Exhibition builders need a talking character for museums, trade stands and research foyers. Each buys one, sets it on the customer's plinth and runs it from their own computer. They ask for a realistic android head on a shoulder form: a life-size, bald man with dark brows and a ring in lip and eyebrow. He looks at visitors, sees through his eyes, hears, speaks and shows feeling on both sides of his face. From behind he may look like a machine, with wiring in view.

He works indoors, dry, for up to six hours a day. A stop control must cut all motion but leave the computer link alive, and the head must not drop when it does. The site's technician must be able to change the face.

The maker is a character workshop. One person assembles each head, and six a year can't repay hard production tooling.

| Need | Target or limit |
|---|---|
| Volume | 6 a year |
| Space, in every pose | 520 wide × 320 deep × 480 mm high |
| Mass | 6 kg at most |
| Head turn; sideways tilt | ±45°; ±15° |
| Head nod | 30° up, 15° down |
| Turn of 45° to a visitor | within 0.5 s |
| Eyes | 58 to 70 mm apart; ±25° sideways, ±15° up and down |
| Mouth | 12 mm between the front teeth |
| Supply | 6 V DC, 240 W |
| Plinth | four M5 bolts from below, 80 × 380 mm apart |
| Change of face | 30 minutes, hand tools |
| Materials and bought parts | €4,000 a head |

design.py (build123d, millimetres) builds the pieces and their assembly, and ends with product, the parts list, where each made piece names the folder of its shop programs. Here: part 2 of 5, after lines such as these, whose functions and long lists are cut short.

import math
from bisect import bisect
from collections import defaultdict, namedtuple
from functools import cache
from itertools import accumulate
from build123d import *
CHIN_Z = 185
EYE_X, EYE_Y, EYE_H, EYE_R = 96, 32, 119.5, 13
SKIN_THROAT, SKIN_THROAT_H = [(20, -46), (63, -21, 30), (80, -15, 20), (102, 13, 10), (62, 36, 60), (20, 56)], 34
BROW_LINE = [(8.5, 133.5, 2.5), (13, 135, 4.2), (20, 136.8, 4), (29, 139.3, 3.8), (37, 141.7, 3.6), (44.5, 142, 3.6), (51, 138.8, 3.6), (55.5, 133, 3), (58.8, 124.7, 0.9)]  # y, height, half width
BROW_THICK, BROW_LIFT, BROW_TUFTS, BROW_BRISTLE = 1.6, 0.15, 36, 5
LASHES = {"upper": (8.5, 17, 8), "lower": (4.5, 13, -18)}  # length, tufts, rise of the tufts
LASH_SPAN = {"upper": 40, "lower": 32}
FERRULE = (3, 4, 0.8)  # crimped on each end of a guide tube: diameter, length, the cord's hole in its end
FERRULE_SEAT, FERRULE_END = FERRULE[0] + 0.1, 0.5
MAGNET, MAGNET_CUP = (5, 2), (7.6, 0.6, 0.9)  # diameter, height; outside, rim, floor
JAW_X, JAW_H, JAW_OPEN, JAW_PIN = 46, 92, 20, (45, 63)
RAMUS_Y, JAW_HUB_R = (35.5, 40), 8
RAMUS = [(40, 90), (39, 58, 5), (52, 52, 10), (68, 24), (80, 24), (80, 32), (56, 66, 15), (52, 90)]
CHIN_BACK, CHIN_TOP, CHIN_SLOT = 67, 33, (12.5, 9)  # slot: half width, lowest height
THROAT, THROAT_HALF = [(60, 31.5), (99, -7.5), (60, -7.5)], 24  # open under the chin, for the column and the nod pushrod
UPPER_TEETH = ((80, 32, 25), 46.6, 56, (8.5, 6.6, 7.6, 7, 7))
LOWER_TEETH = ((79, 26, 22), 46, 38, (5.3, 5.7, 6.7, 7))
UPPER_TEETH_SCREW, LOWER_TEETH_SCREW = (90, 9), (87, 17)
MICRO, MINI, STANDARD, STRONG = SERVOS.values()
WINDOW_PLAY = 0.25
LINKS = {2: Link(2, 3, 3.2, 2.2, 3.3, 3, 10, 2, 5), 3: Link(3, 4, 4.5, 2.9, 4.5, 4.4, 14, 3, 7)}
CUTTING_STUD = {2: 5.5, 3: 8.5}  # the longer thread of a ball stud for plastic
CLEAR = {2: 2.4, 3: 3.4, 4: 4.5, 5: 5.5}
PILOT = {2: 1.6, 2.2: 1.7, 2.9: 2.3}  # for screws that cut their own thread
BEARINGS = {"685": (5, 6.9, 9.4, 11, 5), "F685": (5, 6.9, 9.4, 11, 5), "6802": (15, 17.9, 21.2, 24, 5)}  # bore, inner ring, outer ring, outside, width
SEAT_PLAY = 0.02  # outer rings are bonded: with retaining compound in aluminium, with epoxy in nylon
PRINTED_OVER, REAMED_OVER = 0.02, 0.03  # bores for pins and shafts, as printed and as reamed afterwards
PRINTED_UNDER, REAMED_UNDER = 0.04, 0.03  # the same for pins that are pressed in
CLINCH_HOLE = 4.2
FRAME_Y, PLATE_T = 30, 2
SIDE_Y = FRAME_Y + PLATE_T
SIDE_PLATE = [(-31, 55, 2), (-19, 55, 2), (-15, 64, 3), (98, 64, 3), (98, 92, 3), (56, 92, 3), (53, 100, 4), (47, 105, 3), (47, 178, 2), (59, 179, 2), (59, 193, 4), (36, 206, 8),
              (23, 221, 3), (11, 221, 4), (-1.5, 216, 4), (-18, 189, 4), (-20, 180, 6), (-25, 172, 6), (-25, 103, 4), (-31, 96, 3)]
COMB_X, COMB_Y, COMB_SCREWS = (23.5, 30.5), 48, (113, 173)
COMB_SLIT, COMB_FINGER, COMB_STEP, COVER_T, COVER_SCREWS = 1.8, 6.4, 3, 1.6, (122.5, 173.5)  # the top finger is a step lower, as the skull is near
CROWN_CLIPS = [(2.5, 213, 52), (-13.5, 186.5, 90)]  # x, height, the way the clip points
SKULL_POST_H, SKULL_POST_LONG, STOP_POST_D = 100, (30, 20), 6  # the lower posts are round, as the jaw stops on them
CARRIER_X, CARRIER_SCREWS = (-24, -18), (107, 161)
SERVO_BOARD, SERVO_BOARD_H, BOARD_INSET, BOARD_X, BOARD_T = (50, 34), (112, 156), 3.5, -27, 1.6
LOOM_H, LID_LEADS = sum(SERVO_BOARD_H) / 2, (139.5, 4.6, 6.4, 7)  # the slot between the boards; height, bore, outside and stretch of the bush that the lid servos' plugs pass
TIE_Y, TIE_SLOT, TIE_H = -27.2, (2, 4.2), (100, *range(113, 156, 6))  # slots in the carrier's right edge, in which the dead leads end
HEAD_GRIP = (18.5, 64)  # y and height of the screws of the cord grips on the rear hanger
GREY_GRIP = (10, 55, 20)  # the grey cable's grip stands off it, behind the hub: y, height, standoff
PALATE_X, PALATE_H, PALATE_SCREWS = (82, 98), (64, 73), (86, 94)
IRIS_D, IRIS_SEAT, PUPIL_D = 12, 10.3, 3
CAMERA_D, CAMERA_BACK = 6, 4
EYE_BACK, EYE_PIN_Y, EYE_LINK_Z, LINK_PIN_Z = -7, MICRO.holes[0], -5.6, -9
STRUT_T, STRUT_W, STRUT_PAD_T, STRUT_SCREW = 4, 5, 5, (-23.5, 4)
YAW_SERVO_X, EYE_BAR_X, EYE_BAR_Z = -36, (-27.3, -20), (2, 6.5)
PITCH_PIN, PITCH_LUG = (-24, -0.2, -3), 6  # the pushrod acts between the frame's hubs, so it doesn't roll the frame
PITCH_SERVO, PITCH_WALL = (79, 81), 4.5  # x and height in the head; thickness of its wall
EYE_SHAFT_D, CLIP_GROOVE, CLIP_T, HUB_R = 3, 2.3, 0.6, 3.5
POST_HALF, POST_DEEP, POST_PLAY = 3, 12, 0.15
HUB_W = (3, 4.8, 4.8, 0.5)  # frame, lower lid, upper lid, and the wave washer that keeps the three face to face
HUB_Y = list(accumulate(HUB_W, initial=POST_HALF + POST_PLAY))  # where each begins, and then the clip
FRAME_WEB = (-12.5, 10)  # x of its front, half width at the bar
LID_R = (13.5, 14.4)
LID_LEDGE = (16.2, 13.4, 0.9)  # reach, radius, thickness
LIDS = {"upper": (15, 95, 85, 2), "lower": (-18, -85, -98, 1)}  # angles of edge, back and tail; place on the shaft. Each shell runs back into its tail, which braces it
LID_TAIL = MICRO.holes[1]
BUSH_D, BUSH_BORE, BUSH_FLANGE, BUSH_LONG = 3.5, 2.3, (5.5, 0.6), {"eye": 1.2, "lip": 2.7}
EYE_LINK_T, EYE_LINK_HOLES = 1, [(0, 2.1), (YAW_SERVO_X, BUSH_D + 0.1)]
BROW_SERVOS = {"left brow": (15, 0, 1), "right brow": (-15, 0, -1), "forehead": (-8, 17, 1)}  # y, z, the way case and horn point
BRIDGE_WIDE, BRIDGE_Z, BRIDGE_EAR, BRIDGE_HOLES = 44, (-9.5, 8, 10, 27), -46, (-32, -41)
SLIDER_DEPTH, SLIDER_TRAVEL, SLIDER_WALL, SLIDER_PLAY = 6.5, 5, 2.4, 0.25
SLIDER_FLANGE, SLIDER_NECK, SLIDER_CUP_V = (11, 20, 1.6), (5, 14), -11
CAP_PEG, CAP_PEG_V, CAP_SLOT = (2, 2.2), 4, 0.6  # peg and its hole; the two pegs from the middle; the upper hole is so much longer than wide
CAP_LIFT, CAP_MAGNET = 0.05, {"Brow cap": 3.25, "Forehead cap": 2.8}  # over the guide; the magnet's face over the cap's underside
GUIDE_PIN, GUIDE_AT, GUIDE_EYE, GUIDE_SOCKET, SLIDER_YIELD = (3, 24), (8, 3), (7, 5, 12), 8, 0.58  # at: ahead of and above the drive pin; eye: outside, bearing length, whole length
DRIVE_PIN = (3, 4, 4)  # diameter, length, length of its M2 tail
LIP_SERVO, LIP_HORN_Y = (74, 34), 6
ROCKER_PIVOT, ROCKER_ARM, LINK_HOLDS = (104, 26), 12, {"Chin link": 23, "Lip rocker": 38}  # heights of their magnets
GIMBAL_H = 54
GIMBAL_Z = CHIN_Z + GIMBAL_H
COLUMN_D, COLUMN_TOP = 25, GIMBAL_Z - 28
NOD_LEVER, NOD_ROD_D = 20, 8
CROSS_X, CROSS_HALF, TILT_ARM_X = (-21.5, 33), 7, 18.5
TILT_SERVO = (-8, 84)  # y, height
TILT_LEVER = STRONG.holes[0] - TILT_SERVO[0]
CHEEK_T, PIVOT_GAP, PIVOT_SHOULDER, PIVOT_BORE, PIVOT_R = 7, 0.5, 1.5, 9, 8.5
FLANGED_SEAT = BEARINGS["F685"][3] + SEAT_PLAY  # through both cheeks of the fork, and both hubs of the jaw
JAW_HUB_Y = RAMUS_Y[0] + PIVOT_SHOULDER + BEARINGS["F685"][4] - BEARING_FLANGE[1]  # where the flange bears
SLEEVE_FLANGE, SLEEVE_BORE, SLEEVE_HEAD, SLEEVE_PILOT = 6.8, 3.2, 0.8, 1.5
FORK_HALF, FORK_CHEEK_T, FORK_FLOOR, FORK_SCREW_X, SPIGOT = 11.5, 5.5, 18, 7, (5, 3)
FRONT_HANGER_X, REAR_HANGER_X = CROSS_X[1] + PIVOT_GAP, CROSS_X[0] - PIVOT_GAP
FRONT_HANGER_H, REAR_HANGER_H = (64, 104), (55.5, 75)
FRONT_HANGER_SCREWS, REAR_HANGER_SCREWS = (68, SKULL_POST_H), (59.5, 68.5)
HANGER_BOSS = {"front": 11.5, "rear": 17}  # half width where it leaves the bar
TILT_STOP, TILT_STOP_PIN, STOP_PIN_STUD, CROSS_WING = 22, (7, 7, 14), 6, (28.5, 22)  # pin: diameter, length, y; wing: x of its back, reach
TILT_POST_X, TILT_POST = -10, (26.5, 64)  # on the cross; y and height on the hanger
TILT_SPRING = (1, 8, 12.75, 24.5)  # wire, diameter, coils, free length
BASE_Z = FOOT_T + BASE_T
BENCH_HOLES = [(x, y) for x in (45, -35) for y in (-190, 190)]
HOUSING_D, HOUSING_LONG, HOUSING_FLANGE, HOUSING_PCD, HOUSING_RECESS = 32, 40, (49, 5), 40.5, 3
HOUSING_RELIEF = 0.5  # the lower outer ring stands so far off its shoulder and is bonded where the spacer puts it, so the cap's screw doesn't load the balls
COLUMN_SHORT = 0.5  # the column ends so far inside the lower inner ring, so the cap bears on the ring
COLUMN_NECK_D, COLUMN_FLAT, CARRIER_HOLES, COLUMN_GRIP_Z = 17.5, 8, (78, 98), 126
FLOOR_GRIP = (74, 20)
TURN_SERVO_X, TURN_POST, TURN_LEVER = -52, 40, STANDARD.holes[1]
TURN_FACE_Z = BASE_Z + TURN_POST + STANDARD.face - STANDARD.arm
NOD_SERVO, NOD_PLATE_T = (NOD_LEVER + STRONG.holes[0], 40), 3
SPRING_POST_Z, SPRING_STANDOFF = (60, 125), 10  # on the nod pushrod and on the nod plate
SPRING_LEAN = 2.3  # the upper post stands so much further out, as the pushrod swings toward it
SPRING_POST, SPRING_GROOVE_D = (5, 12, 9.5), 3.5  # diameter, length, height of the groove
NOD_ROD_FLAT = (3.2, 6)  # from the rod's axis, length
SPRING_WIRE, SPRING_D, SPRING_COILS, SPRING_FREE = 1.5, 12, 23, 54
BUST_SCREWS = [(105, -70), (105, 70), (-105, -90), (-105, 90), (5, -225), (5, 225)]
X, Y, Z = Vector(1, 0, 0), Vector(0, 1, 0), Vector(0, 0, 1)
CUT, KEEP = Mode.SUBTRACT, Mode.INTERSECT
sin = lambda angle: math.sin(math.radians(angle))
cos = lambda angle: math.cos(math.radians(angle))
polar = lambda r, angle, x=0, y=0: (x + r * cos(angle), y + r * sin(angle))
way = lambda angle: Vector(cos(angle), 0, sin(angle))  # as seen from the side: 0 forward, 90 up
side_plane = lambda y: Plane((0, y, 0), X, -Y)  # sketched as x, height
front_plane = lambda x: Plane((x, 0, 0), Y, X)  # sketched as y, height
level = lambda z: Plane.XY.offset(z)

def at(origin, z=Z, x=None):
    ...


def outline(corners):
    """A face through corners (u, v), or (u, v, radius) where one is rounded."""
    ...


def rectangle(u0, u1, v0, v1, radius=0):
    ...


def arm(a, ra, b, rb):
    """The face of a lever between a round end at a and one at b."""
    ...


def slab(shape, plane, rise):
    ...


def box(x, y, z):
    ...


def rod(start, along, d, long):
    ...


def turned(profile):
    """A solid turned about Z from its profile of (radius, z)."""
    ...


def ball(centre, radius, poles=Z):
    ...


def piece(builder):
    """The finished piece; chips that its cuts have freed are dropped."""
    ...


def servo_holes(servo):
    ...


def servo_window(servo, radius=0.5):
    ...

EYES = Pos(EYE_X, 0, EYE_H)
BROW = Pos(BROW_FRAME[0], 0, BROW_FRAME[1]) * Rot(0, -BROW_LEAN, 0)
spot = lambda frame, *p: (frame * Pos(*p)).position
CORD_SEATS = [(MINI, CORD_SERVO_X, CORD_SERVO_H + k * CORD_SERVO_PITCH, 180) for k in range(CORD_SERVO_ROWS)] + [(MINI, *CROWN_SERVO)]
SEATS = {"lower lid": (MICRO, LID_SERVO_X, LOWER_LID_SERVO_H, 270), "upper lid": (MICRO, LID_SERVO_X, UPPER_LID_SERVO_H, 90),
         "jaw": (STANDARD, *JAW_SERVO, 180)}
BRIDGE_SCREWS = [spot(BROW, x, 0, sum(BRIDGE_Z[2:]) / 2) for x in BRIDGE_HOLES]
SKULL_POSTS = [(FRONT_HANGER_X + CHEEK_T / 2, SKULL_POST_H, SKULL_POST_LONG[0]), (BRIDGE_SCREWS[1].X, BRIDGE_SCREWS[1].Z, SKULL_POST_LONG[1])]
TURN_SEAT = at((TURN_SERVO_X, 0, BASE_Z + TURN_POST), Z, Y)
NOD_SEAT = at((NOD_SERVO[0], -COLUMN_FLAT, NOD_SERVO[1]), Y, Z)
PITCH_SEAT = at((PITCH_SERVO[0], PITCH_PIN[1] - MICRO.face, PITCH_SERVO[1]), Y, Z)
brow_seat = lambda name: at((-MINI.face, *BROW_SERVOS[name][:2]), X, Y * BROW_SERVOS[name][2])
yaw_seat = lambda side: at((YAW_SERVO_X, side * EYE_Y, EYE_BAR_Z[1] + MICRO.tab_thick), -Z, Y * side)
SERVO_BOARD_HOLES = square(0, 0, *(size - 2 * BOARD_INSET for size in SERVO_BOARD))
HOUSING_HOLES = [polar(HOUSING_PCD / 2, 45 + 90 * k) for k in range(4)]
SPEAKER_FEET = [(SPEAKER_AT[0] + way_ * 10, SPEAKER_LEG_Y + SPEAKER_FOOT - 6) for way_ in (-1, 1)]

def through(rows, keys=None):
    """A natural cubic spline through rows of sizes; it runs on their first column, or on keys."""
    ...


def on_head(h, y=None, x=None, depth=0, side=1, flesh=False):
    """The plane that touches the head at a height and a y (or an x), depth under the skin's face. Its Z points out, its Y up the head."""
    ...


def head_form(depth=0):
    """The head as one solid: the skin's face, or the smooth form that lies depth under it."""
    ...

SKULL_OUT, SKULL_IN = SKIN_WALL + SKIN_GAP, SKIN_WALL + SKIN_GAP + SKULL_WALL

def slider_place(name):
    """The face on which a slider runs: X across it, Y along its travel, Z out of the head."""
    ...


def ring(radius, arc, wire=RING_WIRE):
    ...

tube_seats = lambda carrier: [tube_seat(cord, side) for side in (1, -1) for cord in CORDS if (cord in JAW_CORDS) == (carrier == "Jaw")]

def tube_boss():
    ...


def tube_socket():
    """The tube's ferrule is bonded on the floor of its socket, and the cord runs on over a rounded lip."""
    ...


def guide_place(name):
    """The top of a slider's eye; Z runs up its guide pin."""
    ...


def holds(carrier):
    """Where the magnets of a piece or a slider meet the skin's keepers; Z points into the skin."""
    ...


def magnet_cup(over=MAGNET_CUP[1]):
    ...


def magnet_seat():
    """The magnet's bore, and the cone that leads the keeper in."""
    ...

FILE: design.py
@cache
def make_jaw():
    """The chin shell with both rami, two forks for the servos of the lower lip, and the openings of the frown cords."""
    (inner, outer), (x, h) = RAMUS_Y, LIP_SERVO
    wall = LIP_HORN_Y + MICRO.face - MICRO.tab_thick
    half, top = MICRO.wide / 2 + WINDOW_PLAY, h + MICRO.offset + MICRO.tab_long / 2 + 1.5
    ribs, rami, holes = [], [], []
    for side in (1, -1):
        ribs += [slab([(CHIN_BACK, -5), (110, -5), (110, CHIN_SLOT[1]), (91, CHIN_SLOT[1] + 10), (91, CHIN_TOP), (x + half + 3, CHIN_TOP), (x + half + 3, top), (x - 4, top), (x - 4, h), (CHIN_BACK, h - 10)], side_plane(side * wall), -Y * side * 4.5),
                 rod((LOWER_TEETH_SCREW[0], side * LOWER_TEETH_SCREW[1], -5), Z, 6.4, CHIN_TOP + 5), slab(RAMUS, side_plane(side * inner), Y * side * (outer - inner))]
        rami += [rod((JAW_X, side * inner, JAW_H), Y * side, 2 * JAW_HUB_R, JAW_HUB_Y - inner),
                 box((SKULL_POSTS[0][0] + STOP_POST_D / 2, JAW_X), (side * inner, side * outer), (JAW_H, SKULL_POST_H + 3))]  # the lug that stops the jaw before the teeth strike
        holes += [rod((JAW_X, side * inner, JAW_H), Y * side, FLANGED_SEAT, 10),
                  box((CHIN_BACK - 1, x + half), (side * 10, side * (inner - 0.1)), (h + MICRO.offset - MICRO.long / 2 - WINDOW_PLAY, h + MICRO.offset + MICRO.long / 2 + WINDOW_PLAY)),
                  rod((LOWER_TEETH_SCREW[0], side * LOWER_TEETH_SCREW[1], CHIN_TOP), -Z, PILOT[2.2], 8)]
        for hole in servo_holes(MICRO):
            holes += [rod((x, side * wall, h + hole.X), -Y * side, PILOT[2.2], 5)]
        holes += [rod((x, side * (wall + 6), h + servo_holes(MICRO)[0].X), Y * side, 6, 25)]  # for the driver
    room = head_form(SKULL_IN).cut(*ribs, *(place * magnet_cup(3) for place in holds("Jaw")), *(place * tube_boss() for place in tube_seats("Jaw")))
    with BuildPart() as p:
        add(head_form(SKULL_OUT))
        add(room, mode=CUT)
        add(box((CHIN_BACK, 130), (-60, 60), (-10, CHIN_TOP)), mode=KEEP)
        add(box((EYE_X, 130), (-CHIN_SLOT[0], CHIN_SLOT[0]), (CHIN_SLOT[1], 40)), mode=CUT)
        add([rib - box((CHIN_BACK - 20, 130), (-60, 60), (-10, CHIN_TOP - 0.5)) for rib in ribs] + rami)
        add(rod((JAW_PIN[0], inner, JAW_PIN[1]), Y, 9, SIDE_Y + STANDARD.face - inner))
        add(holes + [rod((JAW_PIN[0], SIDE_Y + STANDARD.face, JAW_PIN[1]), -Y, PILOT[2.9], CUTTING_STUD[3] + 1)], mode=CUT)
        add([place * magnet_seat() for place in holds("Jaw")] + [slab(THROAT, side_plane(-THROAT_HALF), Y * 2 * THROAT_HALF)], mode=CUT)
        add([place * tube_socket() for place in tube_seats("Jaw")], mode=CUT)
        add(slab(SKIN_THROAT, level(20), Z * -30) & box((0, 130), (THROAT_HALF - 1, 60), (-10, 20)), mode=CUT)  # the left corner ends with the skin
    return piece(p)


def teeth(arch, edge, gum, widths, base):
    """A row of teeth on its gum, which ends at the height base."""
    x, long, wide = arch
    line, grow, solids, run = Edge.make_ellipse(long, wide, Plane((x, 0, 0)), 0, 90), math.copysign(1, gum - edge), [], 0
    for number, width in enumerate(widths):
        t = (run + width / 2) / line.length
        run += width
        thick = 1.8 + 1.1 * number if number > 1 else 1.8
        for side in (1, -1):
            p, along = line.position_at(t), line.tangent_at(t)
            place = at((p.X, side * p.Y, 0), Z, Vector(along.Y, -side * along.X, 0))
            rows = [(edge, thick, width - 1.2, 0.3), (edge + grow * 0.8, thick + 0.5, width - 0.35, 0), (gum - grow * 3, max(thick, 4), width - 0.5, 0), (gum + grow, max(thick, 4.6), width - 2, 0.7)]
            solids += [place * Solid.make_loft([(level(z) * outline(rectangle(-deep - back, -back, -w / 2, w / 2, 0.8))).outer_wire() for z, deep, w, back in rows], True)]
    end = (line @ (run / line.length)).X - 2
    band = Face(Wire.make_ellipse(long - 0.2, wide - 0.2, Plane((x, 0, 0)))) - Face(Wire.make_ellipse(long - 7.5, wide - 7.5, Plane((x, 0, 0))))
    return solids, slab(band.faces()[0], level(gum), Z * (base - gum)) & box((end, 130), (-40, 40), (0, 100))


@cache
def make_upper_teeth():
    (x, long, wide), top = UPPER_TEETH[0], PALATE_H[0]
    row, gum = teeth(*UPPER_TEETH, top)
    with BuildPart() as p:
        add(gum)
        add(row)
        add(slab(Face(Wire.make_ellipse(long - 3, wide - 3, Plane((x, 0, 0)))), level(top), Z * -2.5) & box((UPPER_TEETH_SCREW[0] - 4, 130), (-40, 40), (0, 100)))  # palate
        add([rod((UPPER_TEETH_SCREW[0], side * UPPER_TEETH_SCREW[1], top), -Z, 2.4, 3) for side in (1, -1)], mode=CUT)
    return piece(p)


@cache
def make_lower_teeth():
    (x, y), (row, gum) = LOWER_TEETH_SCREW, teeth(*LOWER_TEETH, CHIN_TOP)
    with BuildPart() as p:
        add(gum)
        add(row)
        add([slab(arm((x, side * y), 3.2, (x + 7, side * (y - 2.5)), 2.4), level(CHIN_TOP), Z * 2.5) for side in (1, -1)])
        add([rod((x, side * y, CHIN_TOP), Z, 2.4, 3) for side in (1, -1)] + [rod((x, side * y, CHIN_TOP + 2.5), Z, 4.8, 15) for side in (1, -1)], mode=CUT)
        add(box((x, 130), (-LIP_HORN_Y - 1, LIP_HORN_Y + 1), (CHIN_TOP, CHIN_TOP + 1.5)), mode=CUT)  # room for the chin link
    return piece(p)


CHIN_HORN_ANGLE = math.degrees(math.atan2(ROCKER_PIVOT[1] - LIP_SERVO[1], ROCKER_PIVOT[0] - LIP_SERVO[0]))
ROCKER_Y = (-LIP_HORN_Y - 2.5, -LIP_HORN_Y)
ROCKER_PIN = (ROCKER_PIVOT[0], ROCKER_PIVOT[1] - ROCKER_ARM + 2)


@cache
def make_chin_link():
    """Screwed to its servo's horn; its magnet holds the chin, and the lip rocker pivots on its boss."""
    hold, = holds("Chin link")
    back = spot(hold, 0, 0, -MAGNET[1] - MAGNET_CUP[2])
    (x, h), screws = ROCKER_PIVOT, [polar(r, CHIN_HORN_ANGLE, *LIP_SERVO) for r in MICRO.holes]
    with BuildPart() as p:
        add(slab(arm(screws[0], 3, ROCKER_PIVOT, 3.2), side_plane(LIP_HORN_Y), Y * -2.5))
        add(rod((x, LIP_HORN_Y, h), -Y, 6, LIP_HORN_Y - ROCKER_Y[1] - 0.1))
        add(slab(arm(ROCKER_PIVOT, 2.5, (back.X, back.Z), 2), side_plane(3), Y * -6))
        add(hold * magnet_cup())
        add(hold * magnet_seat(), mode=CUT)
        add([rod((u, 0, v), Y, 2.2, 10) for u, v in screws] + [rod((x, ROCKER_Y[1], h), Y, PILOT[2.2], 9)], mode=CUT)
    return piece(p)


@cache
def make_lip_rocker():
    """Its magnet holds the lower lip, which it pushes out and draws in."""
    hold, = holds("Lip rocker")
    back, knee = spot(hold, 0, 0, -MAGNET[1]), (ROCKER_PIVOT[0] + 4.6, CHIN_TOP)
    with BuildPart() as p:
        for a, ra, b, rb in ((ROCKER_PIVOT, 3.2, ROCKER_PIN, 2.6), (ROCKER_PIVOT, 2.8, knee, 1.8)):
            add(slab(arm(a, ra, b, rb), side_plane(ROCKER_Y[0]), Y * (ROCKER_Y[1] - ROCKER_Y[0])))
        add(slab(arm(knee, 1.8, (back.X, back.Z), 1.7), side_plane(ROCKER_Y[0]), Y * 4))
        add([rod((back.X, ROCKER_Y[0], back.Z), Y, 3.2, -ROCKER_Y[0]), hold * magnet_cup(), rod((ROCKER_PIN[0], ROCKER_Y[1], ROCKER_PIN[1]), -Y, 5.2, CUTTING_STUD[2])])
        add(hold * magnet_seat(), mode=CUT)
        add([rod((ROCKER_PIVOT[0], -10, ROCKER_PIVOT[1]), Y, BUSH_D + 0.25, 5), rod((ROCKER_PIN[0], ROCKER_Y[1], ROCKER_PIN[1]), -Y, PILOT[2], CUTTING_STUD[2])], mode=CUT)
    return piece(p)


# ================================================================ Brows and rings
def yoke_slot(name):
    """Where the pin of a brow servo's horn stands, in the leaning frame."""
    y, z, way_ = BROW_SERVOS[name]
    return y + way_ * MINI.holes[0], z


@cache
def make_slider(name):
    """The inner half of a slider: flange, neck, a yoke in which the horn's pin runs, and beside it an eye for the guide pin."""
    place, (wide, long, thick), (y, z) = slider_place(name), SLIDER_FLANGE, yoke_slot(name)
    local, under, slot = place.inverse() * BROW, -SLIDER_WALL - SLIDER_PLAY, (DRIVE_PIN[0] + SLIDER_PLAY) / 2
    root = Wire.make_polygon([(u, v, under - thick) for u, v in rectangle(-4, 4, 1, long / 2 - 1)])
    tip = Wire.make_polygon([spot(local, 3.5, u, v) for u, v in rectangle(y - 3.8, y + 3.8, z - 3.5, z + GUIDE_AT[1])])
    eye, (outside, bearing_long, eye_long), r = place.inverse() * guide_place(name), GUIDE_EYE, (GUIDE_PIN[0] + PRINTED_OVER) / 2
    with BuildPart() as p:
        add(slab(rectangle(-wide / 2, wide / 2, -long / 2, long / 2, 2), level(under), Z * -thick))
        add(box((-SLIDER_NECK[0] / 2, SLIDER_NECK[0] / 2), (-SLIDER_NECK[1] / 2, SLIDER_NECK[1] / 2), (under, 0.05)))
        add([rod((0, v, 0), Z, CAP_PEG[0], 1.3) for v in (-CAP_PEG_V, CAP_PEG_V)])  # pegs that locate the cap
        add(Solid.make_loft([root, tip], True))
        add(local * slab(rectangle(y - 6, y + 6, z - 4, z + 4, 2), front_plane(0.5), X * 3))
        add(eye * slab([(3 - GUIDE_AT[0], -outside / 2), (outside / 2, -outside / 2, 3), (outside / 2, outside / 2, 3), (3 - GUIDE_AT[0], outside / 2)], level(0), Z * -eye_long))
        add(eye * turned([(0, 0), (r, 0), (r, -bearing_long), (r + 0.4, -bearing_long - 0.4), (r + 0.4, -GUIDE_PIN[1]), (0, -GUIDE_PIN[1])]), mode=CUT)
        add(local * slab(arm((y - 2, z), slot, (y + 2, z), slot), front_plane(0), X * (DRIVE_PIN[1] + 0.5)), mode=CUT)
    return piece(p)


@cache
def make_slider_cap(name):
    """The outer half of a slider, with the cup whose magnet takes the skin along."""
    (wide, long, thick), (d, rim, _) = SLIDER_FLANGE, MAGNET_CUP
    with BuildPart() as p:
        extrude(outline(rectangle(-wide / 2, wide / 2, SLIDER_CUP_V - 4, long / 2, 2)), thick, dir=Z)
        add(rod((0, SLIDER_CUP_V, 0), Z, d, CAP_MAGNET[name] + rim))
        add([rod((0, -CAP_PEG_V, 0), Z, CAP_PEG[1], thick), Pos(0, SLIDER_CUP_V, CAP_MAGNET[name]) * magnet_seat()], mode=CUT)
        with BuildSketch(), Locations((0, CAP_PEG_V)):
            SlotCenterToCenter(CAP_SLOT, CAP_PEG[1], rotation=90)
        extrude(amount=thick, mode=CUT)
    return piece(p)


@cache
def make_eyebrow(side):
    """Hair knotted into a strip of lace."""
    if side < 0:
        return Part([make_eyebrow(1).solid().mirror(Plane.XZ)])
    line = through(BROW_LINE, list(range(len(BROW_LINE))))

    def point(t, across, rise):
        (y, h, half), (y1, h1, _), (y0, h0, _) = line(t), line(t + 0.1), line(t - 0.1)
        plane = on_head(h, y, flesh=True)
        along = (on_head(h1, y1).origin - on_head(h0, y0).origin).normalized()
        p = plane.origin + plane.z_dir.cross(along) * half * across
        plane = on_head(p.Z, p.Y, flesh=True)
        return plane.origin + plane.z_dir * (BROW_LIFT + rise)
    last = len(BROW_LINE) - 1
    section = ((-1, 0.15), (-0.5, 0), (0, 0), (0.5, 0), (1, 0.15), (0.6, BROW_THICK * 0.8), (0, BROW_THICK), (-0.6, BROW_THICK * 0.8))
    rings = [[point(last * k / 24, *s) for s in section] for k in range(25)]
    faces = [Face(Wire.make_polygon(corners)) for a, b in zip(rings, rings[1:]) for j in range(8) for corners in ((a[j - 1], a[j], b[j]), (a[j - 1], b[j], b[j - 1]))]
    faces += [Face(Wire.make_polygon((r[j - 1], r[j], (r[2] + r[6]) / 2))) for r in (rings[0], rings[-1]) for j in range(8)]
    tufts = []
    for k in range(BROW_TUFTS):
        t, across = 0.15 + (last - 1.3) * k / BROW_TUFTS, (-0.55, 0.35, -0.1)[k % 3]
        root, tip = point(t, across, 0.8), point(t + 0.8, across + 0.9 - 0.12 * t, BROW_THICK + 1.3 + BROW_BRISTLE * (1, 0.6)[k % 2] * sin(180 * min(t / 4.2, 1)))
        tufts += [Solid.make_cone(0.55, 0.12, (tip - root).length, Plane(at(root, (tip - root).normalized(), (tip - root).cross(Z))))]
    with BuildPart() as p:
        add(Solid(Shell(faces)))
        add(tufts)
    return piece(p)


@cache
def make_ring(radius, arc):
    with BuildPart() as p:
        add(ring(radius, arc))
    return piece(p)


# ================================================================ Eyes
@cache
def make_eyeball():
    """Turns on both ends of an upright pin that is pressed into the strut; a pin pressed into either side takes the link."""
    half, (low, high) = STRUT_T / 2 + 0.15, (EYE_LINK_Z - 0.2, EYE_LINK_Z + EYE_LINK_T + 0.2)
    fan = lambda x, y, r: arm((x, y), r, (x - 20, y), r + 20 * sin(33))
    with BuildPart() as p:
        add(ball((0, 0, 0), EYE_R, X))
        add([box((-20, EYE_BACK), (-20, 20), (-20, 20)), rod((IRIS_SEAT, 0, 0), X, IRIS_D + 0.1, 5)], mode=CUT)
        add([rod((CAMERA_BACK, 0, 0), X, CAMERA_D + 0.1, 10), rod((0, 0, 0), X, 4, 10), slab(fan(0, 0, STRUT_W / 2 + 0.6), level(-half), Z * 2 * half)], mode=CUT)
        add([slab(fan(0, side * EYE_PIN_Y, 2.5), level(low), Z * (high - low)) for side in (1, -1)], mode=CUT)
        add([box((-10, CAMERA_BACK + 0.5), (side * 1.3, side * 2.7), (0, 3.9)) for side in (1, -1)], mode=CUT)  # for the camera's lead
        add([rod((0, 0, -EYE_R), Z, 2 + PRINTED_OVER, 2 * EYE_R)] + [rod((0, side * EYE_PIN_Y, -EYE_R), Z, 2 - PRINTED_UNDER, 2 * EYE_R) for side in (1, -1)], mode=CUT)
        add([rod((0, side * EYE_PIN_Y, LINK_PIN_Z), -Z, 4, 4) for side in (1, -1)], mode=CUT)  # the link's pin is pressed flush with this face
    return piece(p)


@cache
def make_iris():
    """Holds the camera in; its pupil is flared so as not to narrow the view."""
    with BuildPart() as p:
        add(ball((0, 0, -IRIS_SEAT), EYE_R))
        add(rod((0, 0, 0), Z, IRIS_D, 5), mode=KEEP)
        add(turned([(0, 0), (PUPIL_D / 2, 0), (PUPIL_D / 2, 2), (PUPIL_D / 2 + 1, 3), (0, 3)]), mode=CUT)
    return piece(p)


@cache
def make_eye_strut():
    x, y = STRUT_SCREW
    with BuildPart() as p:
        add(slab(arm((0, 0), STRUT_W / 2, (x, 0), STRUT_W / 2), level(-STRUT_T / 2), Z * STRUT_T))
        add(slab(arm((x, -y), 3, (x, y), 3), level(STRUT_T / 2), Z * -STRUT_PAD_T))
        add([rod((0, 0, -5), Z, 2 - PRINTED_UNDER, 10)] + [rod((x, side * y, -5), Z, PILOT[2.2], 10) for side in (1, -1)], mode=CUT)
    return piece(p)


@cache
def make_eye_link():
    with BuildPart() as p:
        extrude(arm((0, 0), 2.2, (YAW_SERVO_X, 0), 3), EYE_LINK_T, dir=Z)
        add([rod((x, 0, 0), Z, d, EYE_LINK_T) for x, d in EYE_LINK_HOLES], mode=CUT)
    return piece(p)


@cache
def make_eye_frame():
    """Tips about the line through both eyes, and carries their struts and their yaw servos."""
    (back, front), (low, high), reach = EYE_BAR_X, EYE_BAR_Z, SIDE_Y + MICRO.face
    (x, y, z), (web_x, web_half) = PITCH_PIN, FRAME_WEB
    with BuildPart() as p:
        add(box(EYE_BAR_X, (-reach, reach), EYE_BAR_Z))
        add(slab([(front, -web_half), (web_x, -HUB_Y[1]), (web_x, HUB_Y[1]), (front, web_half)], level(low), Z * (high - low)))
        add(slab([(x - 3, low), (x - 3, z - 3, 2.9), (x + 3, z - 3, 2.9), (x + 3, low)], side_plane(y), Y * -PITCH_LUG))
        for side in (1, -1):
            seat = yaw_seat(side)
            add(slab(arm((0, 0), HUB_R + 0.3, (front - 2, (low + high) / 2), 2.2), side_plane(side * HUB_Y[0]), Y * side * HUB_W[0]))
            add(seat * slab(rectangle(MICRO.offset - 17, MICRO.offset + 17, -9, 9, 3), level(MICRO.tab_thick), Z * (high - low)))
            add(slab([(back, low), (back + 4, low), (back, low + 1.5)], side_plane(side * (FRAME_Y - MICRO.face)), -Y * side * 6.5), mode=CUT)  # clears the lower lid's pushrod
            add([seat * slab(servo_window(MICRO), level(0), Z * 10)] + [seat * rod(hole, Z, PILOT[2.2], 10) for hole in servo_holes(MICRO)], mode=CUT)
            add([slab(arm((STRUT_SCREW[0], y - 0.6), 1.2, (STRUT_SCREW[0], y + 0.6), 1.2), level(0), Z * 10) for y in (side * EYE_Y - STRUT_SCREW[1], side * EYE_Y + STRUT_SCREW[1])], mode=CUT)
        add([rod((0, -10, 0), Y, EYE_SHAFT_D + PRINTED_OVER, 20), rod(PITCH_PIN, -Y, PILOT[2], PITCH_LUG)], mode=CUT)
    return piece(p)


@cache
def make_lid(which, side):
    """A shell over the eyeball, on an arm from its hub; the tail takes the pushrod. As the eye opens wide, the upper lid's ledge folds the skin's rim up ahead of the lashes."""
    if side < 0:
        return Part([make_lid(which, 1).solid().mirror(Plane.XZ)])
    (edge, back, tail, station), face = LIDS[which], FRAME_Y - MICRO.face
    wedge = lambda a, b, r: [(0, 0), polar(r, a), polar(r * 1.1, (a + b) / 2), polar(r, b)]
    grow, hub, wide, (reach, radius, thick) = math.copysign(1, edge), HUB_Y[station], HUB_W[station], LID_LEDGE
    shell = (ball((0, EYE_Y, 0), LID_R[1], Y) & slab(wedge(edge, back, 20), side_plane(0), Y * 50)) - rod((0, 0, 0), Y, EYE_SHAFT_D + 0.4, 50)
    with BuildPart() as p:
        add(slab(wedge(tail - grow * 42, tail + grow * 8, 6), side_plane(hub), Y * (face + 4 - hub)) - rod((0, hub + wide, 0), Y, 2 * HUB_R + 0.6, 20))
        add(rod((0, hub, 0), Y, 2 * HUB_R, wide))
        add(slab(arm(polar(5.5, tail - grow * 12), 1.7, polar(LID_TAIL, tail), 2.5), side_plane(face), Y * CUTTING_STUD[2]))
        add(shell)
        if which == "upper":
            add(Pos(0, EYE_Y, 0) * Rot(0, -edge, 0) * (rod((reach - radius, 0, 0), Z, 2 * radius, thick) & slab(wedge(-LASH_SPAN[which], LASH_SPAN[which], 20), level(0), Z * thick)))
        add([ball((0, EYE_Y, 0), LID_R[0], Y), rod((0, 0, 0), Y, EYE_SHAFT_D + PRINTED_OVER, face), rod(way(tail) * LID_TAIL, Y, PILOT[2], face + CUTTING_STUD[2] + 1)], mode=CUT)
    return piece(p)


@cache
def make_lashes(which):
    """A band with tufts, glued along a lid's edge; its origin is the eye's centre."""
    (long, count, rise), edge = LASHES[which], LIDS[which][0]
    grow, span = math.copysign(1, edge), LASH_SPAN[which]
    band = Solid.revolve(Plane.XZ * outline(rectangle(LID_R[0] + 0.1, LID_R[1] + 0.1, -grow * 0.4, 0)), 2 * span, Axis.Z).rotate(Axis.Z, -span)
    tufts = []
    for k in range(count):
        turn = (span - 3) * (2 * k / (count - 1) - 1)
        tufts += [Rot(0, 0, turn) * Solid.make_cone(0.3, 0.08, long * (1 - 0.35 * (turn / span) ** 2), Plane(at((LID_R[1] - 0.1, 0, -grow * 0.32), way(rise - edge if grow > 0 else 12), Y)))]
    with BuildPart() as p:
        add([Rot(0, -edge, 0) * part for part in (band, *tufts)])
    return piece(p)


EYE_SHAFT_HALF, EYE_SHAFT_GROOVE = HUB_Y[-1] + CLIP_T + 1.1, (HUB_Y[-1] - 0.1, HUB_Y[-1] + CLIP_T)


@cache
def make_eye_shaft():
    r, g, (a, b), end = EYE_SHAFT_D / 2, CLIP_GROOVE / 2, EYE_SHAFT_GROOVE, EYE_SHAFT_HALF
    half = [(r, a), (g, a), (g, b), (r, b), (r, end - 0.3), (r - 0.3, end), (0, end)]
    with BuildPart() as p:
        add(turned([(u, -v) for u, v in half[::-1]] + half))
    return piece(p)


def bush_profile(d, bore, long, flange, thick):
    return [(bore / 2, 0), (d / 2 - 0.2, 0), (d / 2, 0.2), (d / 2, long), (flange / 2, long), (flange / 2, long + thick), (bore / 2, long + thick)]


@cache
def make_bush(which):
    with BuildPart() as p:
        add(turned(bush_profile(BUSH_D, BUSH_BORE, BUSH_LONG[which], *BUSH_FLANGE)))
    return piece(p)


@cache
def make_palate_bridge():
    """Joins the side plates behind the nose; the upper teeth hang under it, its post carries the eye shaft, and its wall the eye pitch servo."""
    (low, high), middle = PALATE_H, sum(PALATE_H) / 2
    (x, wall, h), half, back = PITCH_SEAT.position, MICRO.wide / 2 + WINDOW_PLAY, PALATE_X[1] - POST_DEEP
    top = h + MICRO.offset + MICRO.tab_long / 2 + 1
    with BuildPart() as p:
        add(box(PALATE_X, (-FRAME_Y, FRAME_Y), PALATE_H))
        add(slab([(-6, high), (6, high), (POST_HALF, EYE_H - 17), (POST_HALF, EYE_H), (-POST_HALF, EYE_H), (-POST_HALF, EYE_H - 17)], front_plane(PALATE_X[1]), X * -POST_DEEP))
        add(EYES * slab(rectangle(-4.2, 4.2, -4.2, 4.2, 2), side_plane(-POST_HALF), Y * 2 * POST_HALF))
        add(slab([(x - 4, low), (PALATE_X[1], low), (PALATE_X[1], high), (back + 3, top, 2), (x - 4, top, 2)], side_plane(wall), Y * -PITCH_WALL))
        add(box((back, back + 3), (wall, 0), (high, top - 10)))
        add([PITCH_SEAT * Pos(0, -k, 0) * slab(servo_window(MICRO), level(0), Z * -20) for k in (0, half)] + [box((x, x + half), (wall, 0), (middle, high))], mode=CUT)
        add([rod((EYE_X, -5, EYE_H), Y, EYE_SHAFT_D - PRINTED_UNDER, 10)] + [PITCH_SEAT * rod(hole, -Z, PILOT[2.2], 5) for hole in servo_holes(MICRO)], mode=CUT)
        for side in (1, -1):
            add([rod((x, side * FRAME_Y, middle), -Y * side, PILOT[2.9], 10) for x in PALATE_SCREWS] + [rod((UPPER_TEETH_SCREW[0], side * UPPER_TEETH_SCREW[1], low), Z, PILOT[2.2], 12)], mode=CUT)
    return piece(p)


# ================================================================ Frame of the head
def lead_slot(wide):
    h, half = LID_LEADS[0], LID_LEADS[3] / 2
    return arm((0, h - half), wide / 2, (0, h + half), wide / 2)


def side_plate_cuts():
    """Windows, tapped holes (x, height, thread) and plain holes (x, height, bore) of a side plate. The sheet is too thin for M3 threads, which get nuts."""
    windows, tapped, plain = [Pos(sum(COMB_X) / 2, 0) * lead_slot(LID_LEADS[2] + 0.3)], [], [(x, h, CLEAR[3]) for x, h, _ in CROWN_CLIPS]
    for servo, x, h, angle in CORD_SEATS + list(SEATS.values()):
        seat = Pos(x, h) * Rot(0, 0, angle)
        windows += [seat * servo_window(servo)]
        (plain if servo is STANDARD else tapped).extend((*tuple(spot(seat, hole))[:2], CLEAR[3] if servo is STANDARD else 2) for hole in servo_holes(servo))
    plain += [(FRONT_HANGER_X + CHEEK_T / 2, h, CLEAR[3]) for h in FRONT_HANGER_SCREWS] + [(REAR_HANGER_X - CHEEK_T / 2, h, CLEAR[3]) for h in REAR_HANGER_SCREWS]
    plain += [(p.X, p.Z, CLEAR[3]) for p in BRIDGE_SCREWS] + [(x, sum(PALATE_H) / 2, CLEAR[3]) for x in PALATE_SCREWS]
    plain += [(sum(COMB_X) / 2, h, CLEAR[2]) for h in COMB_SCREWS] + [(sum(CARRIER_X) / 2, h, CLEAR[2]) for h in CARRIER_SCREWS]
    return windows, tapped, plain + [(JAW_X, JAW_H, CLINCH_HOLE)]  # for the jaw's hinge


def plate(shape, thick, windows=(), holes=()):
    """A flat plate on XY with its windows and its holes (x, y, bore)."""
    with BuildPart() as p:
        extrude(outline(shape), thick, dir=Z)
        add([slab(w, level(0), Z * thick) for w in windows] + [rod((x, y, 0), Z, d, thick) for x, y, d in holes], mode=CUT)
    return piece(p)

@cache
def make_side_plate():
    """Left and right are alike; the spare window of each passes cables."""
    windows, tapped, plain = side_plate_cuts()
    return plate(SIDE_PLATE, PLATE_T, windows, tapped + plain)


def bend(centre, axis, start, inside, thick, long):
    """A quarter bend of sheet about a line that runs from centre along axis; it begins toward start."""
    section = Plane(centre, start, Vector(start).cross(axis)) * outline(rectangle(inside, inside + thick, 0, long))
    return Solid.revolve(section, 90, Axis(centre, axis))


def bridge_face():
    """The brow bridge's face up to its bends, as y and z of the leaning frame."""
    (low, top, ear_low, high), flat = BRIDGE_Z, FRAME_Y - 2 * PLATE_T
    half = [(BRIDGE_WIDE, low, 2), (BRIDGE_WIDE, top + 0.5, 2), (flat - 1, top + 0.5), (flat - 1, ear_low), (flat, ear_low), (flat, high)]
    return half + [(-c[0], *c[1:]) for c in half[::-1]]


@cache
def make_brow_bridge():
    """Carries the three slider servos; its ears are screwed between the side plates."""
    (_, _, low, high), face, flat = BRIDGE_Z, -MINI.face, FRAME_Y - 2 * PLATE_T
    with BuildPart() as p:
        add(slab(bridge_face(), front_plane(face), X * -PLATE_T))
        add([bend((face - 2 * PLATE_T, flat, low), Z, X, PLATE_T, PLATE_T, high - low), bend((face - 2 * PLATE_T, -flat, low), Z, -Y, PLATE_T, PLATE_T, high - low)])
        for side in (1, -1):
            add(slab([(face - 2 * PLATE_T, low), (face - 2 * PLATE_T, high), (BRIDGE_EAR, high, 2), (BRIDGE_EAR, low, 2)], side_plane(side * FRAME_Y), -Y * side * PLATE_T))
            add([rod((x, side * FRAME_Y, (low + high) / 2), -Y * side, CLINCH_HOLE, PLATE_T) for x in BRIDGE_HOLES], mode=CUT)
        for name in BROW_SERVOS:
            add([brow_seat(name) * slab(servo_window(MINI), level(0), Z * -PLATE_T)] + [brow_seat(name) * rod(hole, -Z, 2, PLATE_T) for hole in servo_holes(MINI)], mode=CUT)
    return piece(p)


COMB_H = [h + MINI.holes[0] for _, _, h, _ in CORD_SEATS[:-1]] + [CORD_SEATS[-2][2] + 21]
COMB_RISE = [COMB_Y - SIDE_Y - COMB_STEP * (h == COMB_H[-1]) for h in COMB_H]  # of each cord over the side plate
COMB_HALF, COMB_TOP = (COMB_X[1] - COMB_X[0]) / 2, COMB_RISE[0] + FERRULE_SEAT / 2


@cache
def make_cord_comb():
    """Each tube's ferrule is laid sideways into a pocket that holds it both ways, with tube and cord in a slit, so the comb suits either side; Z = 0 lies on the side plate, and Y runs up it."""
    half, r, long = COMB_HALF, FERRULE_SEAT / 2, FERRULE[1] + 0.2
    trough = lambda h, z, wide, length: slab(arm((h, z), wide / 2, (h, z + 6), wide / 2), front_plane(-length / 2), X * length)
    with BuildPart() as p:
        add([box((-half, half), (COMB_H[0] - 5, COMB_H[-1] + COMB_FINGER / 2), (0, 8)), slab(lead_slot(LID_LEADS[2]), level(0), Z * -PLATE_T)])
        add([box((-half, half), (h - COMB_FINGER / 2, h + COMB_FINGER / 2), (0, z + r)) for h, z in zip(COMB_H, COMB_RISE)])
        add([rod((0, h, 0), Z, 5.4, COMB_TOP) for h in COVER_SCREWS])
        add([trough(h, z, *size) for h, z in zip(COMB_H, COMB_RISE) for size in ((FERRULE_SEAT, long), (COMB_SLIT, 2 * half))], mode=CUT)
        add([rod((0, h, 0), Z, PILOT[2.2], 7) for h in COMB_SCREWS] + [rod((0, h, COMB_TOP), -Z, PILOT[2.2], 7) for h in COVER_SCREWS], mode=CUT)
        add(slab(lead_slot(LID_LEADS[1]), level(-PLATE_T), Z * (COMB_TOP + PLATE_T)), mode=CUT)
    return piece(p)


@cache
def make_comb_cover():
    """Shuts the six ferrules into their pockets; it lies as the comb does."""
    low, high, step = COMB_H[0] - COMB_FINGER / 2, COMB_H[-1] + COMB_FINGER / 2, COMB_H[-2] + COMB_FINGER / 2 + 0.5
    under, over = COMB_TOP - COMB_STEP, COMB_TOP + COVER_T
    with BuildPart() as p:
        add(slab([(low, COMB_TOP), (step, COMB_TOP), (step, under), (high, under), (high, under + COVER_T), (step + 4, under + COVER_T), (step, over), (low, over)], front_plane(-COMB_HALF), X * 2 * COMB_HALF))
        add([rod((0, h, COMB_TOP), Z, CLEAR[2], COVER_T) for h in COVER_SCREWS], mode=CUT)
    return piece(p)


@cache
def make_board_carrier():
    """Braces the side plates at the back, and carries both servo boards and the dead leads."""
    holes = [(y, h + z) for h in SERVO_BOARD_H for y, z in SERVO_BOARD_HOLES]
    low, high = min(h for _, h in holes) - 3, max(h for _, h in holes) + 3
    with BuildPart() as p:
        add(box(CARRIER_X, (-FRAME_Y, FRAME_Y), (low, high)))
        add([slab(rectangle(-17, 17, h - 12, h + 12, 4), front_plane(CARRIER_X[0]), X * 10) for h in SERVO_BOARD_H], mode=CUT)
        add(slab(rectangle(-22, 22, LOOM_H - 4.5, LOOM_H + 4.5, 4), front_plane(CARRIER_X[0]), X * 10), mode=CUT)
        r, reach = TIE_SLOT[0] / 2, (TIE_SLOT[1] - TIE_SLOT[0]) / 2
        add([slab(arm((TIE_Y, h - reach), r, (TIE_Y, h + reach), r), front_plane(CARRIER_X[0]), X * 10) for h in TIE_H], mode=CUT)
        add([rod((BOARD_X, y, h), X, 5.4, 4) for y, h in holes])
        add([rod((BOARD_X, y, h), X, PILOT[2.2], 7) for y, h in holes], mode=CUT)
        add([rod((sum(CARRIER_X) / 2, side * FRAME_Y, h), -Y * side, PILOT[2.2], 7) for side in (1, -1) for h in CARRIER_SCREWS], mode=CUT)
    return piece(p)


@cache
def make_servo_board():
    long, wide = SERVO_BOARD
    return plate(rectangle(-long / 2, long / 2, -wide / 2, wide / 2, 2), BOARD_T, holes=[(*h, 2.7) for h in SERVO_BOARD_HOLES])


# ================================================================ Neck
def pivot_seat(start, along):
    """The way through a cheek for a 685 bearing, from the face with the shoulder."""
    r, seat = PIVOT_BORE / 2, (BEARINGS["685"][3] + SEAT_PLAY) / 2
    return at(start, along) * turned([(0, 0), (r, 0), (r, PIVOT_SHOULDER), (seat, PIVOT_SHOULDER), (seat, CHEEK_T - 0.3), (seat + 0.3, CHEEK_T), (0, CHEEK_T)])


def tapped(start, along, d, deep):
    """A blind tapped hole, with the drilled hole that runs on under its thread."""
    core = (d - {3: 0.5, 4: 0.7, 5: 0.8}[d]) / 2
    return at(start, along) * turned([(0, 0), (d / 2, 0), (d / 2, deep), (core, deep), (core, deep + 1.5), (0, deep + 1.5 + core * 0.6)])


def hanger_outline(which):
    """As y and the height over the gimbal's centre."""
    low, high = (h - GIMBAL_H for h in (FRONT_HANGER_H if which == "front" else REAR_HANGER_H))
    half = [(PIVOT_R - 2, -PIVOT_R, 6), (HANGER_BOSS[which], low, 4), (FRAME_Y, low), (FRAME_Y, high)]
    return half + [(-c[0], *c[1:]) for c in half[::-1]]


TILT_WINDOW = Pos(TILT_SERVO[0], TILT_SERVO[1] - GIMBAL_H)
SCREW_DEPTH, WINDOW_CORNER = 8, 1.6
CROSS_T, CROSS_DEPTH, NOD_PIN_DEPTH = 12, 7, 5
STOP_PIN_Z = ((CROSS_T + TILT_STOP_PIN[0]) / 2 + TILT_STOP_PIN[2] * sin(TILT_STOP)) / cos(TILT_STOP)
# The M3 threads through each hanger: tilt servo and stop pins; cord grips, spring posts and the grey cable's standoff. The rear one is seen from behind.
HANGER_THREADS = {"front": [spot(TILT_WINDOW, hole) for hole in servo_holes(STRONG)] + [Vector(side * TILT_STOP_PIN[2], STOP_PIN_Z) for side in (1, -1)],
                  "rear": [Vector(side * y, h - GIMBAL_H) for y, h in (HEAD_GRIP, TILT_POST) for side in (1, -1)] + [Vector(-GREY_GRIP[0], GREY_GRIP[1] - GIMBAL_H)]}


@cache
def make_hanger(which):
    """Hangs the head on one end of the cross; Z = 0 is the face toward the cross. The front one carries the tilt servo and the stops, the rear one the springs."""
    screws = FRONT_HANGER_SCREWS if which == "front" else REAR_HANGER_SCREWS
    with BuildPart() as p:
        extrude(outline(hanger_outline(which)), CHEEK_T, dir=Z)
        add([pivot_seat((0, 0, 0), Z)] + [tapped((side * FRAME_Y, h - GIMBAL_H, CHEEK_T / 2), -X * side, 3, SCREW_DEPTH) for side in (1, -1) for h in screws], mode=CUT)
        add([rod(hole, Z, 3, CHEEK_T) for hole in HANGER_THREADS[which]], mode=CUT)
        if which == "front":
            add(TILT_WINDOW * slab(servo_window(STRONG, WINDOW_CORNER), level(0), Z * CHEEK_T), mode=CUT)
    return piece(p)


CROSS_OUTLINE = [(CROSS_X[0], -CROSS_HALF), (TILT_ARM_X, -CROSS_HALF, 4), (TILT_ARM_X, -TILT_LEVER - 4), (CROSS_X[1], -TILT_LEVER - 4),
                 (CROSS_X[1], CROSS_WING[1]), CROSS_WING, (CROSS_WING[0], CROSS_HALF, 3.5), (CROSS_X[0], CROSS_HALF)]
CROSS_PIVOTS = [((CROSS_X[0], 0, 0), X), ((CROSS_X[1], 0, 0), -X), ((0, -CROSS_HALF, 0), Y), ((0, CROSS_HALF, 0), -Y)]


@cache
def make_gimbal_cross():
    with BuildPart() as p:
        add(slab(CROSS_OUTLINE, level(-CROSS_T / 2), Z * CROSS_T))
        add([rod((0, -CROSS_HALF, 0), Y, 3, 2 * CROSS_HALF), rod((TILT_POST_X, 0, CROSS_T / 2), -Z, 3, CROSS_T), tapped((TILT_ARM_X, -TILT_LEVER, 0), X, 3, NOD_PIN_DEPTH)], mode=CUT)
        add([tapped((CROSS_X[0], 0, 0), X, 3, CROSS_DEPTH), tapped((CROSS_X[1], 0, 0), -X, 3, CROSS_DEPTH), tapped((NOD_LEVER, CROSS_HALF, 0), -Y, 3, NOD_PIN_DEPTH)], mode=CUT)
        add([rod(mouth, along, BEARINGS["685"][0], SLEEVE_PILOT) for mouth, along in CROSS_PIVOTS], mode=CUT)  # seats of the four sleeves
    return piece(p)


FORK_LOW, FORK_GAP = COLUMN_TOP - GIMBAL_Z, CROSS_HALF + PIVOT_GAP
FORK_OUTLINE = [(-FORK_HALF, FORK_LOW), (FORK_HALF, FORK_LOW), (FORK_HALF, -FORK_FLOOR), (PIVOT_R - 0.6, PIVOT_R, 7), (0.6 - PIVOT_R, PIVOT_R, 7), (-FORK_HALF, -FORK_FLOOR)]
FORK_SINK = (7.5, 4.2)


@cache
def make_neck_fork():
    """Its origin is the gimbal's centre. One bore through both cheeks takes the flanged bearings."""
    wide, r = FORK_GAP + FORK_CHEEK_T, FLANGED_SEAT / 2
    with BuildPart() as p:
        add(slab(FORK_OUTLINE, side_plane(-wide), Y * 2 * wide))
        add(box((-20, 20), (-FORK_GAP, FORK_GAP), (-FORK_FLOOR, 20)), mode=CUT)
        add([at((0, 0, 0), Y) * turned([(0, -wide), (r + 0.2, -wide), (r, 0.2 - wide), (r, wide - 0.2), (r + 0.2, wide), (0, wide)]), rod((0, 0, FORK_LOW), Z, SPIGOT[0], 12)], mode=CUT)
        for side in (1, -1):
            add([rod((side * FORK_SCREW_X, 0, FORK_LOW), Z, CLEAR[4], 12), rod((side * FORK_SCREW_X, 0, -FORK_FLOOR), -Z, *FORK_SINK)], mode=CUT)
    return piece(p)


SLEEVE_RISE = {"gimbal": PIVOT_GAP + PIVOT_SHOULDER, "jaw": RAMUS_Y[0] + PIVOT_SHOULDER - SIDE_Y}
SLEEVE_D, SLEEVE_LONG = BEARINGS["685"][0] - 0.01, BEARINGS["685"][4] - 0.1
SLEEVE_REACH = SLEEVE_RISE["gimbal"] + BEARINGS["685"][4] + 0.03  # with the end play
SLEEVE_PROFILES = {"gimbal": bush_profile(SLEEVE_D, SLEEVE_BORE, SLEEVE_PILOT + SLEEVE_REACH, SLEEVE_FLANGE, SLEEVE_HEAD),
                   "jaw": bush_profile(SLEEVE_D, SLEEVE_BORE, SLEEVE_LONG, SLEEVE_FLANGE, SLEEVE_RISE["jaw"])}


@cache
def make_sleeve(which):
    """Carries a bearing's inner ring. The gimbal's goes in from outside and stops in a seat of the cross; on the jaw's, the screw clamps the ring against the flange."""
    with BuildPart() as p:
        add(turned(SLEEVE_PROFILES[which]))
    return piece(p)


COLUMN_FOOT, COLUMN_SHOULDER, COLUMN_NECK_TOP = BASE_Z + HOUSING_RECESS, BASE_Z + HOUSING_LONG, TURN_FACE_Z + 2
COLUMN_SEAT_D, COLUMN_FLAT_TOP, COLUMN_THREADS = BEARINGS["6802"][0] - 0.01, COLUMN_GRIP_Z + 12, {3: 8, 4: 11, 5: 12}
COLUMN_END = COLUMN_FOOT + COLUMN_SHORT
COLUMN_PROFILE = [(0, COLUMN_END), (COLUMN_SEAT_D / 2 - 0.5, COLUMN_END), (COLUMN_SEAT_D / 2, COLUMN_END + 0.5), (COLUMN_SEAT_D / 2, COLUMN_SHOULDER), (COLUMN_NECK_D / 2, COLUMN_SHOULDER),
                  (COLUMN_NECK_D / 2, COLUMN_NECK_TOP), (COLUMN_D / 2 - 0.5, COLUMN_NECK_TOP), (COLUMN_D / 2, COLUMN_NECK_TOP + 0.5), (COLUMN_D / 2, COLUMN_TOP - 0.5), (COLUMN_D / 2 - 0.5, COLUMN_TOP),
                  (SPIGOT[0] / 2 - 0.02, COLUMN_TOP), (SPIGOT[0] / 2 - 0.02, COLUMN_TOP + SPIGOT[1] - 0.4), (SPIGOT[0] / 2 - 0.42, COLUMN_TOP + SPIGOT[1]), (0, COLUMN_TOP + SPIGOT[1])]


@cache
def make_neck_column():
    with BuildPart() as p:
        add(turned(COLUMN_PROFILE))
        add(box((-20, 20), (-20, -COLUMN_FLAT), (COLUMN_NECK_TOP - 3, COLUMN_FLAT_TOP)), mode=CUT)  # for the nod plate and the cord grip
        add([tapped((0, -COLUMN_FLAT, z), Y, 4, COLUMN_THREADS[4]) for z in CARRIER_HOLES] + [tapped((side * FORK_SCREW_X, 0, COLUMN_TOP), -Z, 4, COLUMN_THREADS[4]) for side in (1, -1)], mode=CUT)
        add([tapped((0, 0, COLUMN_END), Z, 5, COLUMN_THREADS[5]), tapped((0, -COLUMN_FLAT, COLUMN_GRIP_Z), Y, 3, COLUMN_THREADS[3])], mode=CUT)
    return piece(p)


CAP_T, SPACER_BORE = 4, 15.2
SPACER_LONG = HOUSING_LONG - HOUSING_RECESS - 2 * BEARINGS["6802"][4]


@cache
def make_bearing_spacer():
    """Stands between the inner rings, so that the cap's screw clamps both."""
    with BuildPart() as p:
        add(turned(rectangle(SPACER_BORE / 2, COLUMN_NECK_D / 2, 0, SPACER_LONG)))
    return piece(p)


@cache
def make_column_cap():
    with BuildPart() as p:
        add(turned(rectangle(CLEAR[5] / 2, COLUMN_NECK_D / 2, 0, CAP_T)))
    return piece(p)


HOUSING_SEAT, HOUSING_BORE, HOUSING_SEAT_LONG = (BEARINGS["6802"][3] + SEAT_PLAY) / 2, 11, BEARINGS["6802"][4]
HOUSING_LOWER_SEAT = HOUSING_RECESS + HOUSING_SEAT_LONG + HOUSING_RELIEF
HOUSING_PROFILE = [(HOUSING_SEAT + 0.5, 0), (HOUSING_FLANGE[0] / 2, 0), (HOUSING_FLANGE[0] / 2, HOUSING_FLANGE[1]), (HOUSING_D / 2, HOUSING_FLANGE[1]), (HOUSING_D / 2, HOUSING_LONG - 0.5),
                   (HOUSING_D / 2 - 0.5, HOUSING_LONG), (HOUSING_SEAT + 0.5, HOUSING_LONG), (HOUSING_SEAT, HOUSING_LONG - 0.5), (HOUSING_SEAT, HOUSING_LONG - HOUSING_SEAT_LONG),
                   (HOUSING_BORE, HOUSING_LONG - HOUSING_SEAT_LONG), (HOUSING_BORE, HOUSING_LOWER_SEAT), (HOUSING_SEAT, HOUSING_LOWER_SEAT), (HOUSING_SEAT, 0.5)]


@cache
def make_bearing_housing():
    with BuildPart() as p:
        add(turned(HOUSING_PROFILE))
        add([rod((*hole, 0), Z, CLEAR[4], HOUSING_FLANGE[1]) for hole in HOUSING_HOLES], mode=CUT)
    return piece(p)


NOD_BEND_Z, NOD_TAB, NOD_TAB_END = TURN_FACE_Z + 2 * NOD_PLATE_T, 9, (TURN_LEVER + 7, 5)
SPRING_X = NOD_LEVER + NOD_ROD_FLAT[0] + SPRING_POST[2] + SPRING_LEAN
NOD_PLATE = [(-NOD_TAB, NOD_BEND_Z), (NOD_TAB, NOD_BEND_Z), (NOD_TAB, NOD_BEND_Z + 2), (21, NOD_BEND_Z + 2, 3), (21, NOD_SERVO[1] - 19, 4), (52, NOD_SERVO[1] - 19, 4), (52, 82, 10),
             (SPRING_X + 5, SPRING_POST_Z[1] + 6, 5), (SPRING_X - 5, SPRING_POST_Z[1] + 6, 5), (17, 106, 6), (-NOD_TAB, 106, 4)]
NOD_WINDOW = Pos(*NOD_SERVO) * Rot(0, 0, 90)


@cache
def make_nod_plate():
    """Carries the nod servo and the balance spring on the column; its tab is the lever of the turn drive."""
    t, back = NOD_PLATE_T, -COLUMN_FLAT - 2 * NOD_PLATE_T
    face = side_plane(-COLUMN_FLAT)
    with BuildPart() as p:
        add(slab(NOD_PLATE, face, Y * -t))
        add(bend((NOD_TAB, back, NOD_BEND_Z), -X, Y, t, t, 2 * NOD_TAB))
        add(slab([(-NOD_TAB, back), (-NOD_TAB, -NOD_TAB_END[0], NOD_TAB_END[1]), (NOD_TAB, -NOD_TAB_END[0], NOD_TAB_END[1]), (NOD_TAB, back)], level(TURN_FACE_Z), Z * t))
        add([slab(NOD_WINDOW * servo_window(STRONG), face, Y * -t), rod((0, -TURN_LEVER, TURN_FACE_Z), Z, 3, t), rod((SPRING_X, -COLUMN_FLAT, SPRING_POST_Z[1]), -Y, 3, t)], mode=CUT)
        add([NOD_SEAT * rod(hole, -Z, 3, t) for hole in servo_holes(STRONG)] + [rod((0, -COLUMN_FLAT, z), -Y, CLEAR[4], t) for z in CARRIER_HOLES], mode=CUT)
    return piece(p)


NOD_ROD_BODY = GIMBAL_Z - NOD_SERVO[1] - 2 * LINKS[3].long
NOD_ROD_POST = SPRING_POST_Z[0] - NOD_SERVO[1] - LINKS[3].long
NOD_ROD_END = [(0, -LINKS[3].grip), (1.1, -LINKS[3].grip), (1.5, 0.4 - LINKS[3].grip), (1.5, -1.3), (1.15, -1.3), (1.15, 0), (NOD_ROD_D / 2 - 0.5, 0), (NOD_ROD_D / 2, 0.5)]


@cache
def make_nod_pushrod():
    """From z = 0 to its body's length, with an M3 stud at each end, and a flat for the spring's post."""
    flat, long = NOD_ROD_FLAT
    with BuildPart() as p:
        add(turned(NOD_ROD_END + [(u, NOD_ROD_BODY - v) for u, v in NOD_ROD_END[::-1]]))
        add([box((flat, NOD_ROD_D), (-NOD_ROD_D, NOD_ROD_D), (NOD_ROD_POST - long / 2, NOD_ROD_POST + long / 2)), rod((flat, 0, NOD_ROD_POST), -X, 3, NOD_ROD_D)], mode=CUT)
    return piece(p)


SPRING_LONG = math.hypot(SPRING_POST_Z[1] - SPRING_POST_Z[0], SPRING_LEAN) + SPRING_GROOVE_D  # inside the hooks
TILT_HOOK = Vector(TILT_POST_X, 0, GIMBAL_Z + CROSS_T / 2 + SPRING_POST[2])
tilt_hook = lambda side: Vector(REAR_HANGER_X + SPRING_POST[2], side * TILT_POST[0], CHIN_Z + TILT_POST[1])
TILT_SPRING_LONG = (tilt_hook(1) - TILT_HOOK).length + SPRING_GROOVE_D


@cache
def make_balance_spring():
    with BuildPart() as p:
        add(turned(rectangle(SPRING_D / 2 - SPRING_WIRE, SPRING_D / 2, 0, SPRING_LONG)))
    return piece(p)


@cache
def make_tilt_spring():
    wire, d, *_ = TILT_SPRING
    with BuildPart() as p:
        add(turned(rectangle(d / 2 - wire, d / 2, 0, TILT_SPRING_LONG)))
    return piece(p)


# ================================================================ Base and shoulder form
def base_holes():
    """Tapped holes (x, y, thread) and plain holes (x, y, bore) of the base plate."""
    threads = [(*hole, 4) for hole in HOUSING_HOLES + BUST_SCREWS + SPEAKER_FEET + hatch_screws(1) + hatch_screws(-1)] + [(*hole, 5) for hole in BENCH_HOLES]
    threads += [(*tuple(spot(TURN_SEAT, hole))[:2], 3) for hole in servo_holes(STANDARD)] + [(*FLOOR_GRIP, 3)]
    return threads, [(0, 0, 20)]
